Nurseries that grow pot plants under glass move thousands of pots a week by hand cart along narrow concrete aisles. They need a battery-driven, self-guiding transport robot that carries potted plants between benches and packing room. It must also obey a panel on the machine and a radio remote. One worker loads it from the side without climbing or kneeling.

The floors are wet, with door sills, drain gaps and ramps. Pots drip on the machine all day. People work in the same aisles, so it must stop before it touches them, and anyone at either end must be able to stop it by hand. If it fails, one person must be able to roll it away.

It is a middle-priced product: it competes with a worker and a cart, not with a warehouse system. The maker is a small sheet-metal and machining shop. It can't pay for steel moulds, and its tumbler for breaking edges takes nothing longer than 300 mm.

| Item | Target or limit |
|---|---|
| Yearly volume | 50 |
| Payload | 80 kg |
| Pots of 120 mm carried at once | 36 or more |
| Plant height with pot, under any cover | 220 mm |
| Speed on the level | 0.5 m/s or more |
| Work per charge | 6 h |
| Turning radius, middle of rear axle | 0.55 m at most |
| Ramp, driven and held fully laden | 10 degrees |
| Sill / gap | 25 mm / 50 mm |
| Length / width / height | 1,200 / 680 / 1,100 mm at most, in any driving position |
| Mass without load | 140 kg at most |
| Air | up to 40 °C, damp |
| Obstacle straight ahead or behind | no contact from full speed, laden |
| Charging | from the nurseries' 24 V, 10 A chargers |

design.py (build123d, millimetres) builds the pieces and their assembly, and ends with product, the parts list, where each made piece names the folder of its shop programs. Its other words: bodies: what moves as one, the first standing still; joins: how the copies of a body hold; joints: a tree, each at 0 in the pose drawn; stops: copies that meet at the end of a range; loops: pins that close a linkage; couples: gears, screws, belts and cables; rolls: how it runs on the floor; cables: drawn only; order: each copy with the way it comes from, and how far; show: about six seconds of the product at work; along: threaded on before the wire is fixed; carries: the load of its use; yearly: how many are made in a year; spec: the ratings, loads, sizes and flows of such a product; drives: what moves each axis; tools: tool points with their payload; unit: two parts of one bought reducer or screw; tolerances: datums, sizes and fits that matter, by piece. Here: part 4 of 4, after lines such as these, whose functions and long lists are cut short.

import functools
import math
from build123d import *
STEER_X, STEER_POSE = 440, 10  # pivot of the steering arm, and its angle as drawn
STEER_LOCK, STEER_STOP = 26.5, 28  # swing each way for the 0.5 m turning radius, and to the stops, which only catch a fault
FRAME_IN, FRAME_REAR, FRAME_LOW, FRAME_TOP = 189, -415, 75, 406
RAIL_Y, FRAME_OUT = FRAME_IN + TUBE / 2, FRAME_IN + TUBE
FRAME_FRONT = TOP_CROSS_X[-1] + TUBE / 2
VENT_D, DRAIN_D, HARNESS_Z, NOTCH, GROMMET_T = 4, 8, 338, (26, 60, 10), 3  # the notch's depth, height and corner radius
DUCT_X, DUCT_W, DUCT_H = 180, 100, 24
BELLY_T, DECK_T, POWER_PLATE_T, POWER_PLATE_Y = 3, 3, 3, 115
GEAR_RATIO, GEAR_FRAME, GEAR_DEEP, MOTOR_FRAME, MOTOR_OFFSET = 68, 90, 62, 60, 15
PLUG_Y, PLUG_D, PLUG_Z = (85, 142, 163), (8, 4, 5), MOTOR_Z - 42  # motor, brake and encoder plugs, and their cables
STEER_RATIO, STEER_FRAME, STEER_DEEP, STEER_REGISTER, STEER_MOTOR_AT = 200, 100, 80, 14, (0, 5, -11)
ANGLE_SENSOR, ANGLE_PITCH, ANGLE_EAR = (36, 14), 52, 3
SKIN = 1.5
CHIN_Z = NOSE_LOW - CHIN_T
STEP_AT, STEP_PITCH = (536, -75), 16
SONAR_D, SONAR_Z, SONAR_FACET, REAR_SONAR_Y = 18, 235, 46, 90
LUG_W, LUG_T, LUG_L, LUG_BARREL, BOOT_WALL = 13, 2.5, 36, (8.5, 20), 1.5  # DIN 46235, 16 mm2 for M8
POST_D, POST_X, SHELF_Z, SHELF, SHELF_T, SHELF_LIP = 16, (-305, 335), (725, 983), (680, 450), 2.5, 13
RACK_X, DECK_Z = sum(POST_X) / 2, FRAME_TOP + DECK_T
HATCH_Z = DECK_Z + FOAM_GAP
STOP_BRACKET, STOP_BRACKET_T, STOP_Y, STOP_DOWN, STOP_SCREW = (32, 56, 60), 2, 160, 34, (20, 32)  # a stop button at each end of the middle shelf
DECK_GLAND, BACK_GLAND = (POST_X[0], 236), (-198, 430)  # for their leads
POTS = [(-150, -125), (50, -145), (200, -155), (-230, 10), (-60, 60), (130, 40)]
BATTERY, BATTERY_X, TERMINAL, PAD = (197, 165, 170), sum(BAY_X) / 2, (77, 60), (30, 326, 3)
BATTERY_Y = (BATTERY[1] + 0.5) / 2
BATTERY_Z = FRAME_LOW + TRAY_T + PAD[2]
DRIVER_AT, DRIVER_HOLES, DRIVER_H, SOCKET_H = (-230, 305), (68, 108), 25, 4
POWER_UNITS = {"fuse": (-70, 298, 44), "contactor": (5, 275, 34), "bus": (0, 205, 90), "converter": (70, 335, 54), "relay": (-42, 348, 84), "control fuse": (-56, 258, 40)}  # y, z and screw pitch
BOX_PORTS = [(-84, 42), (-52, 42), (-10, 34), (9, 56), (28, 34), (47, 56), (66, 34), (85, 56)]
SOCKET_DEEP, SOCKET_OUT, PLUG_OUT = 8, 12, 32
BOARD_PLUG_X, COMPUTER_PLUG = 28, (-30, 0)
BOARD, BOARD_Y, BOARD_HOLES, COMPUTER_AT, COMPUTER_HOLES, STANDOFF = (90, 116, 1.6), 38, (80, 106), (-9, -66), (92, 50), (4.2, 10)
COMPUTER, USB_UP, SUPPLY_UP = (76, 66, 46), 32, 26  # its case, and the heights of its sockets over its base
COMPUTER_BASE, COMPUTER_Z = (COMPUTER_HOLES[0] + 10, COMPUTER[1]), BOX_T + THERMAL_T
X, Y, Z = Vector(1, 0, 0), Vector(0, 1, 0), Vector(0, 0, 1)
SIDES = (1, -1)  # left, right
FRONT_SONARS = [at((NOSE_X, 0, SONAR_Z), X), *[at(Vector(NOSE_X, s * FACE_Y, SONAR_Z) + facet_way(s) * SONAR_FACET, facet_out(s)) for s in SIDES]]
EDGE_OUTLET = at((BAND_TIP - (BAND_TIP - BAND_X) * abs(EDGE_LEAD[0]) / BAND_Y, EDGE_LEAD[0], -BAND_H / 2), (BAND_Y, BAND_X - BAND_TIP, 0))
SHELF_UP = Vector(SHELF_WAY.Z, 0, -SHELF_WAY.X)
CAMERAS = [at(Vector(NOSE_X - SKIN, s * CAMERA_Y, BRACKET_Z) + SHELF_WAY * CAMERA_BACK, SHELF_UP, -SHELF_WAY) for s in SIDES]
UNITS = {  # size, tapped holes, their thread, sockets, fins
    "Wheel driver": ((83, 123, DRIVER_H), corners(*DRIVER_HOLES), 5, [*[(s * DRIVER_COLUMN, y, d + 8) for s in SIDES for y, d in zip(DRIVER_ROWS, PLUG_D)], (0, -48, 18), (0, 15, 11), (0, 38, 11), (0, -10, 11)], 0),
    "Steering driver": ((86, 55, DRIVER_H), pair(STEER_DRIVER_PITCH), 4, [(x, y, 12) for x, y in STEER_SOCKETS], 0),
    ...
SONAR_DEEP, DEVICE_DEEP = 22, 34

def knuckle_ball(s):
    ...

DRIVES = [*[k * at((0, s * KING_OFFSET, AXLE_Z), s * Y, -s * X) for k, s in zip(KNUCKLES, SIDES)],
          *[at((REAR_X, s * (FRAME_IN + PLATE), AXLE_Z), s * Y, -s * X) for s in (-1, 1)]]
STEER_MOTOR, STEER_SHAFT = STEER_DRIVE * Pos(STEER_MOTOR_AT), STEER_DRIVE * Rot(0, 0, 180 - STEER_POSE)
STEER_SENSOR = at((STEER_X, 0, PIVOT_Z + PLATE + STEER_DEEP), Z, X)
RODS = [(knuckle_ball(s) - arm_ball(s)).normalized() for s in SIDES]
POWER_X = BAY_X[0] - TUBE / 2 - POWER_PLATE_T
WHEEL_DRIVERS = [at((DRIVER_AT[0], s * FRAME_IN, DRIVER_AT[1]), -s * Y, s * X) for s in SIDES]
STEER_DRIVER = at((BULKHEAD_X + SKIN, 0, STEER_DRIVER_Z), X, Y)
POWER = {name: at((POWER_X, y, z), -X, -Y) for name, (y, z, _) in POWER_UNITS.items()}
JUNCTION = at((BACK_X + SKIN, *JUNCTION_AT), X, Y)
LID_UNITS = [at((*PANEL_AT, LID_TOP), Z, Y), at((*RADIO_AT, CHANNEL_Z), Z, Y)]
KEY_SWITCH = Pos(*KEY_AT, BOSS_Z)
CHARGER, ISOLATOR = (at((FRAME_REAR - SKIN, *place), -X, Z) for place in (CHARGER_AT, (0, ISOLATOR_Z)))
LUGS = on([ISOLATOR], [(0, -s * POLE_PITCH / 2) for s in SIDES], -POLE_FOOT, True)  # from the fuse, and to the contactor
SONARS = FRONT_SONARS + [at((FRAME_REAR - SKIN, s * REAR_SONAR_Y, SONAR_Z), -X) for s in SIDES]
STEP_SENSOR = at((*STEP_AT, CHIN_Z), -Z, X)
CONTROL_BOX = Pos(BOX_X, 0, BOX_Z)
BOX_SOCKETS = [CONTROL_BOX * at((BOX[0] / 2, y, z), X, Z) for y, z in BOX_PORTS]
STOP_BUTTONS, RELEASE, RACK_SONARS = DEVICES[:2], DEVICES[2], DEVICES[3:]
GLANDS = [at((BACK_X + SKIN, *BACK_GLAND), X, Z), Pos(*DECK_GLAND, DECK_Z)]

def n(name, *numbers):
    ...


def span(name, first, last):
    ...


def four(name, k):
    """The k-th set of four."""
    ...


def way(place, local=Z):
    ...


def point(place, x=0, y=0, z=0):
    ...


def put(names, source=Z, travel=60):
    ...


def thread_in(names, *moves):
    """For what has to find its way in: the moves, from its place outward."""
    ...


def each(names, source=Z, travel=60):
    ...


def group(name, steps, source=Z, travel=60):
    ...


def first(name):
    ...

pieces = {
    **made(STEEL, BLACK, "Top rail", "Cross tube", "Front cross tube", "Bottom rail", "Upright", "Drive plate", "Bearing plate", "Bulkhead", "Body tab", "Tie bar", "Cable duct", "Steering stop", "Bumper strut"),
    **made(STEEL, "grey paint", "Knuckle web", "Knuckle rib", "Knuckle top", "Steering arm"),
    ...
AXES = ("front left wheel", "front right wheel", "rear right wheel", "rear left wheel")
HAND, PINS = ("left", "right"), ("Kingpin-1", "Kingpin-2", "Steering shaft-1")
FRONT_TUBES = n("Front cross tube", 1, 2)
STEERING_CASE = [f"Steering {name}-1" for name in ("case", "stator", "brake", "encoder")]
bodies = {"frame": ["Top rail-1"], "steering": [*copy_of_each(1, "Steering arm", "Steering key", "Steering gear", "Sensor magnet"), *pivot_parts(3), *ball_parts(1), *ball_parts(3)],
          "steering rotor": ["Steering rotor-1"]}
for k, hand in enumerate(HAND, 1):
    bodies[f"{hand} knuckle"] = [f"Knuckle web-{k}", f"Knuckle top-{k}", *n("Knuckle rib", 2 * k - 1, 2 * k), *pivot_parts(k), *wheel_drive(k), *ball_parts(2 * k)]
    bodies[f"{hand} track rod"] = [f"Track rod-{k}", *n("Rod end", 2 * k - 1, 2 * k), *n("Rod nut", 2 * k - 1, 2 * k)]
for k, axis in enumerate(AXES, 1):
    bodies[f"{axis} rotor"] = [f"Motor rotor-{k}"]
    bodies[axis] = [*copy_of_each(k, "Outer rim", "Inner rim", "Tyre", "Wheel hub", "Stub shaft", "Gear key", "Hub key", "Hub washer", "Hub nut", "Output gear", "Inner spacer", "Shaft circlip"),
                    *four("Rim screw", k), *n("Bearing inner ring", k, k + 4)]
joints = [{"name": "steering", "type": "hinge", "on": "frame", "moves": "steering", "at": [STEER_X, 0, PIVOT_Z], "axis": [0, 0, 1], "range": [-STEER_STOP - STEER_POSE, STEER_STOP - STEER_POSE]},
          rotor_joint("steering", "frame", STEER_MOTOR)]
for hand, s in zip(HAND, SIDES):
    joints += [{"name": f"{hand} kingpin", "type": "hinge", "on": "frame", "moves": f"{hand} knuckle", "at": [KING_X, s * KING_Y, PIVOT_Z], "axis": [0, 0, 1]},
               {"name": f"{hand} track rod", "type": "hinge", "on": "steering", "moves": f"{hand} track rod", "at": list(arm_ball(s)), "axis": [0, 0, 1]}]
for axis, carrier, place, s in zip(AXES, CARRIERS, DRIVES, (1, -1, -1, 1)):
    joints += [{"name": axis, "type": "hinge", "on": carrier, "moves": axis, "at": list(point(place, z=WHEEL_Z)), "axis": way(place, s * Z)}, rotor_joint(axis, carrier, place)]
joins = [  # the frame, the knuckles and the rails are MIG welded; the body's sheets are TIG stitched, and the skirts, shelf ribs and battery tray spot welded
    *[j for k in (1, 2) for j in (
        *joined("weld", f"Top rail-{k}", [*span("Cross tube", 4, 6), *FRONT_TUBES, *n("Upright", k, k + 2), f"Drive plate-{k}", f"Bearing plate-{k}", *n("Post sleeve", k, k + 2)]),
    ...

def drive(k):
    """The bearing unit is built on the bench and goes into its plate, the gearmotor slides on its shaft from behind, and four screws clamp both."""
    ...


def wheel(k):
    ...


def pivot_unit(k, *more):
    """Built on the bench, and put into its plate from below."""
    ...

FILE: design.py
def track_rod(k):
    along, (a, b) = RODS[k - 1], (2 * k - 1, 2 * k)
    steps = [first(f"Track rod-{k}"), put(f"Rod nut-{a}", -along, 25), put(f"Rod nut-{b}", along, 25),
             put([f"Rod end-{a}", f"Rod end ball-{a}"], -along, 20), put([f"Rod end-{b}", f"Rod end ball-{b}"], along, 20)]
    return [*group(f"track rod {k}", steps, Z, 30), put(f"Ball nut-{a}", -Z, 20)]


def knuckle(k):
    """It rises onto the kingpin's pilot and the track rod's stud."""
    inward = -Vector(way(DRIVES[k - 1]))
    weld = [first(f"Knuckle web-{k}"), put(n("Knuckle rib", 2 * k - 1, 2 * k), inward, 20), put(f"Knuckle top-{k}", Z, 20)]
    return [*group(f"knuckle {k}", weld, -Z, 30), put([*four("Kingpin screw", k), f"Ball nut-{2 * k}"], -Z, 20)]


def both(name, k=1, travel=40, out=1):
    """The left and the right one of a pair, each from its side."""
    return [put(f"{name}-{k}", out * Y, travel), put(f"{name}-{k + 1}", -out * Y, travel)]


frame_steps = [
    first("Top rail-1"), put(span("Cross tube", 4, 6) + FRONT_TUBES, -Y), put("Top rail-2", -Y), put(n("Bearing plate", 1, 2)), put("Bearing plate-3", X), put(span("Upright", 1, 4), -Z),
    put(n("Bottom rail", 1, 2), -Z), put(n("Cross tube", 2, 3), -Z), put("Bulkhead-1", X), *both("Drive plate"), put("Cross tube-1", -Z),
    put(span("Body tab", 1, 3), Y), put(span("Body tab", 4, 6), -Y),
    put(span("Post sleeve", 1, 4), Z, 40), *both("Tie bar"), put("Cable duct-1", -Z), put(n("Steering stop", 1, 2), -Z), put("Bumper strut-1", X),
    put(span("Rivet nut M6", 19, 21), Y, 20), put(span("Rivet nut M6", 22, 24), -Y, 20),
    put(span("Rivet nut M6", 1, 6) + span("Rivet nut M6", 25, 30), Z, 20), put(span("Rivet nut M6", 7, 12), -Z, 20), put(span("Rivet nut M6", 13, 18), -X, 20), *both("Flat rivet nut", 1, 20),
    put(n("Grommet", 1, 2), X, 20)]
steering_steps = [
    *[step for k in (1, 2) for step in (*pivot_unit(k, put(f"Kingpin cap-{k}", Z, 20)), put(four("Housing screw", k), -Z, 30), put(four("Housing nut", k), Z, 20))],
    *pivot_unit(3, put("Steering key-1", way(STEER_SHAFT, X), 10)), put([*STEERING_CASE, "Steering gear-1", "Steering rotor-1"], Z, 90), put(four("Drive screw", 5), -Z, 35),
    *each(["Sensor magnet-1", "Angle sensor-1"], Z, 20), put(n("Sensor screw", 1, 2), Z, 20),
    *group("linkage", [first("Steering arm-1"), *track_rod(1), *track_rod(2)], -Z), put(four("Kingpin screw", 3), -Z, 20), *knuckle(1), *knuckle(2)]
box_steps = [
    first("Control box-1"), put(span("Clinch nut M4", 1, 4), -Z, 10), put(span("Standoff", 1, 6) + span("Computer stud", 1, 4), -Z, 15), put(span("Box stud", 1, 4), Z, 95),
    put("Motion board-1", Z, 80), put(span("Board screw", 1, 6), Z, 80), *each(["Computer thermal pad-1", "Computer-1"], Z, 80), put(span("Computer nut", 1, 4), Z, 80),
    put(span("Box socket", 1, 8), X, 20), put(span("Gland nut", 1, 8), -X, 8), put(span("Cover spacer", 1, 4)),
    *group("box cover", [first("Box cover-1"), put("Box gasket-1", -Z)]), put(span("Cover screw", 1, 4))]
belly_steps = [first("Belly plate-1"), put("Battery tray-1"), put(n("Battery pad", 1, 2) + span("Tray liner", 1, 6)), put(n("Battery pillar", 1, 2)), put(n("Battery screw", 1, 2), -Z, 25),
               put("Box thermal pad-1"), *group("control box", box_steps), put(span("Box nut", 1, 4), -Z, 20), put(span("Box plug", 1, 8), X, 40)]
power_steps = [first("Power plate-1"), put(["Fuse holder-1", "Control fuse holder-1", "Contactor-1", "Bus block-1", "Converter-1", "Safety relay-1"], -X), put(span("Power screw", 1, 12), X, 20)]
body_steps = [
    first("Nose shell-1"), put(n("Clinch nut M5", 5, 6), -Y, 10), put(n("Clinch nut M5", 7, 8), Y, 10), put("Housing back-1"), *both("Nose bead"),
    *group("bumper", [first("Chin plate-1"), put(n("Clinch nut M6", 1, 2), Z, 10), put(n("Bumper pod", 1, 2), -Z), put("Bumper band-1", -Z)], -Z),
    *[step for k, (hand, s) in enumerate(zip(HAND, SIDES), 1) for step in group(f"{hand} side", [
        first(f"{hand.title()} side panel-1"), put(n("Clinch nut M5", 2 * k - 1, 2 * k), -s * Y, 10), put(f"{hand.title()} skirt-1", s * Y),
        put(f"Rub rail-{k}", s * Y), put(f"Rail cap-{2 * k - 1}", -X, 10), put(f"Rail cap-{2 * k}", X, 10)], s * Y)],
    put("Rear panel-1", -X), put("Rear rail-1", -X), put("Tray end-1", -X), put(n("Tray screw", 1, 2), Y, 20), put(n("Tray screw", 3, 4), -Y, 20),
    put(n("Skid", 1, 2), -Z), put(span("Skid screw", 1, 4), -Z, 20), put("Safety edge-1", X, 60), *both("Lid pad", 1, 10),
    put("Step sensor-1", -Z), put(n("Unit screw", 9, 10), Z, 20), put(n("Camera window", 1, 2), -X, 20),
    *group("cameras", [first("Camera bracket-1"), put(n("Clinch nut M4", 5, 6), -X, 10), put(n("Camera", 1, 2), SHELF_UP), put(span("Unit screw", 11, 14), -SHELF_UP, 12)], -X),
    put(n("Unit screw", 15, 16), X, 20),
    *[step for k, place in enumerate(FRONT_SONARS, 1) for step in (put(f"Ultrasonic head-{k}", way(place), 30), thread_in(f"Sensor nut-{k}", Vector(way(place, -Z)) * 60, -250 * Z))]]
lid_steps = [first("Lid-1"), put(["Switch panel-1", "Radio receiver-1", "Key switch-1"]), put([*span("Unit screw", 5, 8), "Panel nut-2"], -Z, 40)]
SHELF_DEVICES = (("Stop bracket-1", "Stop button-1", "Panel nut", 1), ("Stop bracket-2", "Stop button-2", "Panel nut", -1), ("Release bracket-1", "Release switch-1", "Panel nut", -1),
                 ("Sonar bracket-1", "Ultrasonic head-6", "Sensor nut", 1), ("Sonar bracket-2", "Ultrasonic head-7", "Sensor nut", -1))
middle_shelf_steps = [
    first("Shelf-1"), put(n("Shelf rib", 1, 2), -Z),
    *[step for k, (bracket, device, ring_nut, s) in enumerate(SHELF_DEVICES, 1) for step in group(f"shelf device {k}", [
        first(bracket), put(n("Clinch nut M4", 2 * k + 5, 2 * k + 6), -Z, 10), put(device, s * X, 40), put(f"{ring_nut}-{k + 2}", -s * X, 40)], -Z, 20)],
    put(span("Bracket screw", 1, 10), Z, 20)]
# The control box is wired and shut on the bench; the harness is laid before the batteries go in.
order = [
    *frame_steps, *steering_steps, *[step for k in (1, 2, 3, 4) for step in drive(k)],
    *both("Wheel driver", out=-1), put(span("Driver screw", 1, 4), Y, 20), put(span("Driver screw", 5, 8), -Y, 20),
    put("Steering driver-1", X), put(n("Unit screw", 1, 2), -X, 20),
    {"group": "power plate", "steps": power_steps}, thread_in("@power plate", -10 * X, 350 * Z), thread_in(n("Plate screw", 1, 2), -25 * X, -100 * Z), thread_in(n("Plate screw", 3, 4), -25 * X, 60 * Z),
    *group("belly", belly_steps, -Z, 200), put(span("Belly screw", 1, 6), -Z, 20),
    *each(n("Battery", 1, 2), Z, 340), *group("battery bar", [first("Battery bar-1"), put("Battery cushion-1", -Z)], Z, 170), put(n("Battery screw", 3, 4), Z, 25),
    *[step for k in (1, 2, 3, 4) for step in wheel(k)],
    *group("body", body_steps, Z, 450), put(n("Strut screw", 1, 2), -Z, 55), put(n("Body screw", 1, 2), -X, 20), put(n("Body screw", 3, 5, 6, 7), Y, 20), put(n("Body screw", 4, 8, 9, 10), -Y, 20),
    put(["Isolator-1", "Charging socket-1", *n("Ultrasonic head", 4, 5)], -X, 60), put(span("Isolator screw", 1, 4), -X, 20), put(["Panel nut-1", *n("Sensor nut", 4, 5), *span("Isolator nut", 1, 4)], X, 40),
    *[put(n(name, 1, 2), X, 25) for name in ("Cable lug", "Terminal nut", "Terminal boot")],
    put("Junction box-1"), put(n("Unit screw", 3, 4), -X, 20),
    *group("deck", [first("Deck-1"), put("Gland-2", Z, 20), put("Gland nut-10", -Z, 10)]), put(span("Deck screw", 1, 6), Z, 20), put("Gland-1", X, 20), put("Gland nut-9", -X, 10),
    *group("hatch", [first("Hatch-1"), put("Hatch gasket-1", -Z, 10), put(span("Hatch spacer", 1, 6), -Z, 10)]), put(span("Hatch screw", 1, 6), Z, 25),
    *group("lid", lid_steps), put(n("Lid screw", 1, 2), Y, 20), put(n("Lid screw", 3, 4), -Y, 20),
    put(span("Foot stud", 1, 4), Z, 25), put(span("Lower post", 1, 4), Z, 25), put(span("Post stud", 1, 4), Z, 25),
    *group("middle shelf", middle_shelf_steps), put(span("Upper post", 1, 4), Z, 25),
    *group("top shelf", [first("Shelf-2"), put(n("Shelf rib", 3, 4), -Z)]), put(span("Post screw", 1, 4), Z, 25), thread_in(span("Pot", 1, len(POTS)), 20 * Z, -420 * Y),
]


def lead(d, colour, *points, bend=4):
    """A cable through corner points, bent at that many diameters where there is room. A point on a moving body is (body, point)."""
    owners, places = zip(*[p if isinstance(p[0] if isinstance(p, tuple) else None, str) else ("frame", p) for p in points])
    places = [Vector(p) for p in places]
    legs = [b - a for a, b in zip(places, places[1:])]
    ways = [leg.normalized() for leg in legs]
    wants = [0, *(bend * d * math.tan(math.radians(a.get_angle(b)) / 2) for a, b in zip(ways, ways[1:])), 0]
    shares = [min(1, (leg.length - 0.5) / max(wants[k] + wants[k + 1], 0.1)) for k, leg in enumerate(legs)]
    through = [[owners[0], list(places[0]), list(ways[0])]]
    for k in range(1, len(legs)):
        cut = max(wants[k] * min(shares[k - 1], shares[k]), 1)
        through += [[owners[k], list(places[k] - ways[k - 1] * cut), list(ways[k - 1])], [owners[k], list(places[k] + ways[k] * cut), list(ways[k])]]
    return {"d": d, "finish": f"{colour} rubber", "through": [*through, [owners[-1], list(places[-1]), list(ways[-1])]]}


def socket(place, name, k, out=0):
    """On the k-th socket of a cased unit, or that far out from it."""
    size, _, _, sockets, _ = UNITS[name]
    return point(place, *sockets[k][:2], size[2] + SOCKET_H + out)


def leave(place, name, k, out):
    return socket(place, name, k), socket(place, name, k, out)


def enter(place, name, k, out):
    return socket(place, name, k, out), socket(place, name, k)


def plug(motor, k, out=0):
    return point(motor, MOTOR_OFFSET, PLUG_Y[k], PLUG_Z - out)


def pin(place, deep, out, x=0, y=0):
    """The way onto a terminal at the back of a panel device; x is up."""
    return point(place, x, y, -deep - out), point(place, x, y, -deep)


def from_lug(k, out):
    return [point(LUGS[k], LUG_L + x, 0, LUG_BARREL[0] / 2 - 0.5) for x in (0, out)]


def lane(s, k, x):
    """The k-th of eight places in that side's harness, which runs straight along the tie bar, outboard of the batteries' way up, and through the grommet."""
    return Vector(x, s * (FRAME_IN - (5.5, 14.5)[k % 2]), HARNESS_Z - 15 + 10 * (k // 2))


def bay(s, k, start=-142):
    return [lane(s, k, start), lane(s, k, 138)]


def duct(y_in, y_out, z, end=STEER_X + 5):
    """Through the duct, and on between a steering stop and the steering's bearing housing."""
    return [(DUCT_X - 12, y_in, z), (DUCT_X + 40, y_in, z), (FRAME_FRONT - 30, y_out, z), (end, y_out, z)]

def pigtail(k):
    """From a right-angle USB plug in the computer's front, 28 mm from the socket, or from a plug on the motion board, to the k-th socket of the box."""
    y, z = BOX_PORTS[k]
    usb = [point(CONTROL_BOX, COMPUTER_AT[0] + COMPUTER[0] / 2 + out, y, COMPUTER_Z + USB_UP) for out in (0, 7)]
    inside = [*usb, point(BOX_SOCKETS[k], z=-SOCKET_DEEP - 7)] if k < 2 else [point(CONTROL_BOX, BOARD_PLUG_X, y, STANDOFF[1] + BOARD[2]), point(CONTROL_BOX, BOARD_PLUG_X, y, z)]
    return [*inside, point(BOX_SOCKETS[k], z=-SOCKET_DEEP)]


def from_box(k, out):
    return point(BOX_SOCKETS[k], z=PLUG_OUT), point(BOX_SOCKETS[k], z=PLUG_OUT + out)


def to_nose(k, out, place, x):
    """From the k-th socket round the power plate, up at x to its place in the right side's harness."""
    start, run = from_box(k, out), bay(-1, place, x)
    return [*start, (start[1].X, -128, start[1].Z), (x, run[0].Y, start[1].Z), *run]


# 24 V: two 12 V 45 Ah batteries in series, 100 A fuse, isolator and contactor (150 A), bus block; 16 mm2. All five drives draw 54 A at their rating,
#   and 104 A for the seconds of their peak. The charging socket joins behind that fuse, through one of its own (15 A, 2.5 mm2).
#   The bus block fuses each wheel driver at 40 A (4 mm2) and the steering driver at 20 A (2.5 mm2).
# 24 V drives: each wheel driver (2 x 20 A) feeds its side's two motors (10 A, 20 A peak; 2.5 mm2) and brakes (0.3 A), and reads their
#   Hall sensors and encoders (5 V); the steering driver (20 A) does the same for the steering, and reads its angle sensor (5 V), so that it never has to seek a zero.
# The control fuse holder stands next to the contactor, on a 4 mm2 link from its input stud, so behind the isolator. It feeds two rails, both in cores of 0.5 mm2:
# 24 V standby, 2 A fuse: to the right wheel driver, and on to the others. It keeps their logic and encoders alive,
#   and charges their capacitors through resistors, so that the contactor closes on less than 2 V.
# 24 V brake release, 3 A fuse (1.7 A): over the safety relay's through terminals, the third contact of each stop button and the release button, all in series,
#   to the brake outputs of all three drivers. Wheels and steering are free only while the button is held; letting go, either stop button or the isolator closes the brakes.
#   It works below the converter's cut-off, and from the charging socket with a dead battery. With no power at all, each of the five brakes has its lever.
# The violet lead, from driver to driver, carries CAN from the motion board, safe torque off, standby, brake release, and the loop through the five levers' switches,
#   which have two cores in each brake's lead.
# 12 V, 10 A: the converter, fed by a short link from the contactor's input stud, supplies the motion board, and through it the computer (1 A), the seven ultrasonic heads,
#   the step sensor, the switch panel, the safety relay and the contactor's coil (0.4 A). Those in the nose meet in the junction box and share one trunk.
# 5 V: the motion board feeds the radio receiver, the computer its two cameras over USB.
# Stop circuit, 12 V, in the yellow leads and the buttons' black ones: both stop buttons, the ultrasonic heads, the safety edge, the release button, any open brake lever
#   and the charging socket's interlock open the safety relay.
#   One of its contacts lies in series with the contactor's coil, the key switch and the board's transistor; the other takes the drivers' torque off by itself.
#   Either way the brakes close. The relay stays open until the reset button is pressed, and only closes if the contactor's mirror contact shows that it has dropped.
#   The motion board reads both.
# Obstacles: the motion board slows and stops by the heads' distances. Should it fail to, their switching outputs open the relay, the front three when the drivers report
#   forward travel, the rear two in reverse: at 500 mm ahead and astern, and at 300 from the facets. Laden, from 0.6 m/s and with 0.1 s of delay, the robot stands
#   after 120 mm, or 230 down 10 degrees: 220 mm or more short of what lies straight ahead or astern. The heads are muted only under 0.05 m/s, for docking on the level;
#   from that speed the safety edge, which trips after 2 mm and gives 6, stops it in 3 mm more.
#   The two heads under the middle shelf only switch, at 500 mm, the front one in forward travel and the rear one in reverse. Their three cores each are spliced
#   into the lead of the stop button at the same end, which has two cores of 0.5 mm2 for the brake release and seven of 0.14 mm2.
# The harness is tied to the tie bars, the posts and the duct's rear end; ties, and the plugs at the drivers and the junction box, are not drawn
FUSE, CONTACTOR, BUS, CONVERTER, RELAY, CONTROL_FUSE = zip(POWER.values(), ("Fuse holder", "Contactor", "Bus block", "Converter", "Safety relay", "Control fuse holder"))
PORTS, STEERING = (JUNCTION, "Junction box"), (STEER_DRIVER, "Steering driver")
LEFT_DRIVER, RIGHT_DRIVER = ((place, "Wheel driver") for place in WHEEL_DRIVERS)
POLE_Z, RUN_X, FUSE_Z, BUS_Z, LANE_Z = BATTERY_Z + BATTERY[2] + 8, POWER_X - 14, POWER_UNITS["fuse"][1], POWER_UNITS["bus"][1], 364
LOOP_Z = (150, 190, 215)  # the cables of a steered motor hang in loops that last from stop to stop
POLE_Y, (POLE_REAR, POLE_FRONT) = BATTERY_Y + TERMINAL[1], (BATTERY_X - TERMINAL[0], BATTERY_X + TERMINAL[0])
FRONT_DROP, REAR_DROP = (POST_X[1] + 11, BACK_GLAND[0]), (POST_X[0], RAIL_Y + 11)  # the stop buttons' leads run down beside a post
EDGE_END = Pos(0, 0, CHIN_Z) * EDGE_OUTLET
cables = [
    lead(8, "red", (POLE_FRONT, POLE_Y, POLE_Z), (POLE_FRONT, POLE_Y, 290), (POLE_FRONT, -POLE_Y, 290), (POLE_FRONT, -POLE_Y, POLE_Z)),
    lead(8, "red", (POLE_REAR, -POLE_Y, POLE_Z), (POLE_REAR, -POLE_Y, FUSE_Z), (RUN_X, -POLE_Y, FUSE_Z), point(FUSE[0], 35, 0, 14)),
    lead(8, "black", (POLE_REAR, POLE_Y, POLE_Z), (POLE_REAR, POLE_Y, FUSE_Z), (RUN_X, POLE_Y, FUSE_Z), (RUN_X, 48, 252), point(BUS[0], -48, 15, 14)),
    lead(8, "red", *from_lug(0, 36), *enter(*FUSE, 0, 45)),
    lead(8, "red", *from_lug(1, 36), *enter(*CONTACTOR, 0, 40)),
    lead(8, "red", point(CONTACTOR[0], 15, -30, 14), point(BUS[0], 15 - POWER_UNITS["contactor"][0], 15, 14)),
    lead(4, "red", *pin(CHARGER, DEVICE_DEEP, 45, 0, -5)[::-1], *enter(*FUSE, 1, 30)),
    lead(4, "black", *pin(CHARGER, DEVICE_DEEP, 30, -5, 4)[::-1], *enter(*BUS, 2, 35)),
    lead(3, "red", *leave(*CONTACTOR, 1, 16), *enter(*CONVERTER, 1, 30)),
    lead(3, "black", *leave(*BUS, 1, 28), *enter(*CONVERTER, 0, 22)),
    lead(5, "black", *from_box(3, 20), (-196, 76, 150), (-250, 76, 210), *enter(*CONVERTER, 2, 43)),
    *[lead(9, "black", point(BUS[0], -s * 60, 0, 14), (RUN_X, s * 100, BUS_Z), *enter(*driver, 6, 36)) for s, driver in zip(SIDES, (LEFT_DRIVER, RIGHT_DRIVER))],
    lead(8, "black", *leave(*BUS, 0, 62), (-275, 90, 250), (-230, 148, 226), (-166, lane(1, 4, 0).Y, 226), lane(1, 4, -166), lane(1, 4, 162), (162, 110, 300), *enter(*STEERING, 3, 36)),
    lead(4, "red", *leave(*CONTACTOR, 3, 17), *enter(*CONTROL_FUSE, 0, 35)),
    lead(3, "red", *leave(*CONTROL_FUSE, 2, 20), *enter(*RIGHT_DRIVER, 9, 50)),
    lead(3, "red", *leave(*CONTROL_FUSE, 1, 36), (-251, -80, 285), *enter(*RELAY, 8, 34)),

    lead(4, "violet", *from_box(4, 16), (-200, 118, 110), (-209, 88, 190), *enter(*LEFT_DRIVER, 7, 19)),
    lead(6, "violet", *leave(*LEFT_DRIVER, 8, 18), (-250, 37, LANE_Z), (-270, -73, LANE_Z), *enter(*RIGHT_DRIVER, 8, 18)),
    lead(6, "violet", *leave(*RIGHT_DRIVER, 7, 38), (-162, -133, 328), *bay(-1, 3), (162, -57, 330), *enter(*STEERING, 4, 36)),
    lead(4, "green", *leave(*STEERING, 5, 24), *duct(-8, -37, 363.5, 425), (STEER_X, -72, 363.5), point(STEER_SENSOR, 0, -72, 8), point(STEER_SENSOR, 0, -ANGLE_SENSOR[0] / 2, 8)),

    lead(4, "yellow", *from_box(5, 16), (-200, 47, 181), (-280, 20, 183), (-280, -34, 300), *enter(*RELAY, 2, 60)),
    lead(6, "yellow", *leave(*RELAY, 1, 58), *enter(*LEFT_DRIVER, 9, 18)),
    lead(4, "yellow", *leave(*RELAY, 3, 18), (-230, -34, 314), *enter(*CONTACTOR, 2, 18)),
    lead(3, "yellow", *leave(*RELAY, 4, 90), *pin(CHARGER, DEVICE_DEEP, 25, 5, 4)),
    lead(3, "yellow", *pin(SONARS[3], SONAR_DEEP, 18, -5)[::-1], (-316, 46, 281), *enter(*RELAY, 6, 18)),
    lead(3, "yellow", *pin(SONARS[4], SONAR_DEEP, 18, -5)[::-1], (-278, -67, 305), *enter(*RELAY, 7, 18)),
    lead(4, "black", *pin(RELEASE, DEVICE_DEEP, 18)[::-1], *pin(STOP_BUTTONS[1], DEVICE_DEEP, 18, 0, -6.5)),
    *[lead(3, "yellow", *pin(sonar, SONAR_DEEP, 30, 6.5)[::-1], *pin(button, DEVICE_DEEP, 18, 6.5)) for sonar, button in zip(RACK_SONARS, STOP_BUTTONS)],
    lead(6, "yellow", *leave(*RELAY, 5, 24), (-241, -130, 356), (-170, -130, 356), *bay(-1, 7), *duct(-26, -45, 363, 405), (432, -90, 356), *enter(*PORTS, 5, 42)),
    lead(5, "black", *pin(STOP_BUTTONS[0], DEVICE_DEEP, 23)[::-1], (298, -STOP_Y, 655), (*FRONT_DROP, 600), (*FRONT_DROP, BACK_GLAND[1]), point(GLANDS[0], z=48), *enter(*PORTS, 7, 26), bend=3),
    lead(5, "black", *pin(STOP_BUTTONS[1], DEVICE_DEEP, 23)[::-1], (-268, REAR_DROP[1], 670), (*REAR_DROP, 620), (*REAR_DROP, 485), point(GLANDS[1], z=42), (*DECK_GLAND, LANE_Z),
         (-142, DECK_GLAND[1], LANE_Z), (-142, 128, LANE_Z), (-237, 128, LANE_Z), (-237, 40, LANE_Z), *enter(*RELAY, 0, 20)),
    lead(3, "yellow", point(EDGE_END, z=SKIN), point(EDGE_END, z=-20), (486, -102, 98), (486, -130, 180), (486, -130, 400), *enter(*PORTS, 1, 60)),
    lead(3, "yellow", *pin(KEY_SWITCH, DEVICE_DEEP, 25)[::-1], (378, 90, 490), (378, -60, 490), (408, -100, 476), *enter(*PORTS, 10, 18)),

    *[lead(4, "grey", *pigtail(k)) for k in range(len(BOX_PORTS))],
    lead(4, "black", point(CONTROL_BOX, COMPUTER_PLUG[0], COMPUTER_AT[1] + COMPUTER[1] / 2, COMPUTER_Z + SUPPLY_UP), point(CONTROL_BOX, *COMPUTER_PLUG, COMPUTER_Z + SUPPLY_UP),
         point(CONTROL_BOX, *COMPUTER_PLUG, STANDOFF[1] + BOARD[2])),
    lead(3, "grey", *from_box(6, 12), (-204, 66, 181), (-370, REAR_SONAR_Y, 183), *pin(SONARS[3], SONAR_DEEP, 24)),
    lead(3, "grey", *from_box(7, 14), (-202, 85, 193), (-370, -REAR_SONAR_Y, 193), *pin(SONARS[4], SONAR_DEEP, 24)),
    *[lead(5, "blue", *to_nose(k, 18 + 6 * k, 4 + k, -168 + 8 * k), *duct(-34 + 18 * k, s * 43, 357), (473, s * 64, 357), point(camera, -54, 0, 21), point(camera, -12, 0, 21))
      for k, (s, camera) in enumerate(zip((-1, 1), CAMERAS[::-1]))],
    lead(6, "grey", *to_nose(2, 24, 6, -178), *duct(-42, -44, 370, 408), (425, -78, 370), *enter(*PORTS, 11, 35)),
    lead(3, "grey", *leave(*PORTS, 4, 60), (503, -104, 400), (503, -104, 270), (503, -60, SONAR_Z), *pin(SONARS[0], SONAR_DEEP, 22)),
    lead(3, "grey", *leave(*PORTS, 3, 60), (496, -112, 400), (496, -112, 255), (490, 90, 255), *pin(SONARS[1], SONAR_DEEP, 18)),
    lead(3, "grey", *leave(*PORTS, 0, 60), (489, -140, 400), *pin(SONARS[2], SONAR_DEEP, 18)),
    lead(3, "grey", *leave(*PORTS, 2, 60), (492, -122, 400), (492, -122, 180), (492, STEP_AT[1], 140), point(STEP_SENSOR, -44, 0, 30), point(STEP_SENSOR, -8, 0, 30)),
    lead(4, "grey", point(LID_UNITS[0]), point(LID_UNITS[0], z=-35), (425, -142, 480), *enter(*PORTS, 8, 35)),
    lead(4, "grey", point(LID_UNITS[1]), point(LID_UNITS[1], z=-24), (420, -122, 490), *enter(*PORTS, 9, 30)),
]
for k, (d, colour) in enumerate(zip(PLUG_D, ("orange", "black", "green"))):  # motor, brake and encoder
    room = 4 * d + 2
    for s, hand, driver, front, rear in ((1, "left", LEFT_DRIVER, 0, 3), (-1, "right", RIGHT_DRIVER, 1, 2)):
        start = leave(*driver, 3 * front + k, 29)
        cables += [lead(d, colour, *leave(*driver, 3 - 3 * front + k, 44 + room), plug(DRIVES[rear], k, room), plug(DRIVES[rear], k)),
                   lead(d, colour, *start, start[1] + X * 42, *bay(s, (1, 0, 2)[k]), (DUCT_X + 10 + 8 * k, s * (DUCT_W / 2 + 5), 345 + 9 * k), (205 + 8 * k, s * 22, LOOP_Z[k]), (255, s * 22, LOOP_Z[k]),
                        (f"{hand} knuckle", plug(DRIVES[front], k, room + 4)), (f"{hand} knuckle", plug(DRIVES[front], k)))]
    top = plug(STEER_MOTOR, k, room)
    cables.append(lead(d, colour, *leave(*STEERING, k, 36 - 9 * k), *duct(*((0, 40, 371), (12, 38, 363), (22, 45, 365))[k]), (490, top.Y, 372), (490, top.Y, top.Z), top, plug(STEER_MOTOR, k)))


product = {
    "name": "Greenhouse plant transport robot",
    "yearly": 50,
    "pieces": pieces,
    "bodies": bodies,
    "joins": joins,
    "joints": joints,
    "stops": [{"joint": "steering", "at": -s * STEER_STOP - STEER_POSE, "between": ["Steering arm-1", f"Steering stop-{k}"]} for k, s in enumerate(SIDES, 1)],
    "loops": [{"between": [f"{hand} track rod", f"{hand} knuckle"], "at": list(knuckle_ball(s)), "axis": [0, 0, 1]} for hand, s in zip(HAND, SIDES)],
    "couples": [*[{"follows": f"{axis} rotor", "drive": axis, "ratio": GEAR_RATIO, "between": [f"Motor rotor-{k}", f"Output gear-{k}"], "unit": True} for k, axis in enumerate(AXES, 1)],
                {"follows": "steering rotor", "drive": "steering", "ratio": STEER_RATIO, "between": ["Steering rotor-1", "Steering gear-1"], "unit": True}],
    # Wheels: 0.64 N m x 68 x 75% is 32 N m; 3000 rpm / 68 is 44 rpm, or 0.6 m/s.
    # Steering: 0.64 N m x 200 x 65% is 83 N m, and its brake holds 200. One front wheel that pulls alone asks 58 N m at its rating and 118 at its peak;
    #   both wheels, held and laden, are scrubbed round with 150. A blow of 1.1 kN on a front tyre slips the clutch, which takes up the laden robot's 36 J
    #   in 10 degrees of the arm's swing. It spares key and gears, and the sensor, which reads the shaft and so the dowelled arm, keeps the zero.
    "drives": [*[{"joint": axis, "by": [f"Motor stator-{k}", f"Motor rotor-{k}"], "rated": 32, "peak": 65, "speed": 264, "brake": True} for k, axis in enumerate(AXES, 1)],
               {"joint": "steering", "by": ["Steering stator-1", "Steering rotor-1"], "rated": 83, "peak": 166, "speed": 60, "brake": True}],
    "rolls": {"along": [1, 0, 0], "wheels": [[axis, f"Tyre-{k}"] for k, axis in enumerate(AXES, 1)]},
    "tools": [{"on": "Hatch-1", "at": [RACK_X, 0, HATCH_Z + DECK_T], "payload_kg": 80}],  # the payload is spread over three levels, as under carries
    "carries": [{"on": ["Hatch-1"], "newtons": 400}, {"on": ["Shelf-1"], "newtons": 200}, {"on": ["Shelf-2"], "newtons": 200}],
    # Each flange is screwed to its arm or knuckle on the pilot, and the dowel holes are drilled and reamed through both; the plate's are then eased to the slip size.
    #   The two are numbered, and are fitted and replaced as a pair.
    "tolerances": {"together": [["Steering arm", "Steering shaft"], ["Knuckle top", "Kingpin"]]},
    "cables": cables,
    "order": order,
    "show": [{"move": {"steering": -STEER_POSE}, "seconds": 0.5}, {"move": {"roll": 850}, "seconds": 2.2}, {"move": {"steering": -STEER_LOCK - STEER_POSE}, "seconds": 0.9},
             {"move": {"steering": STEER_LOCK - STEER_POSE}, "seconds": 1.3}, {"move": {"steering": -STEER_POSE}, "seconds": 0.7}, {"move": {"roll": 0}, "seconds": 2.2}],
    "spec": {"grams": 110000, "size": [1030, 600, 1000], "volts": 24, "watts": 140, "run_hours": 6},
}
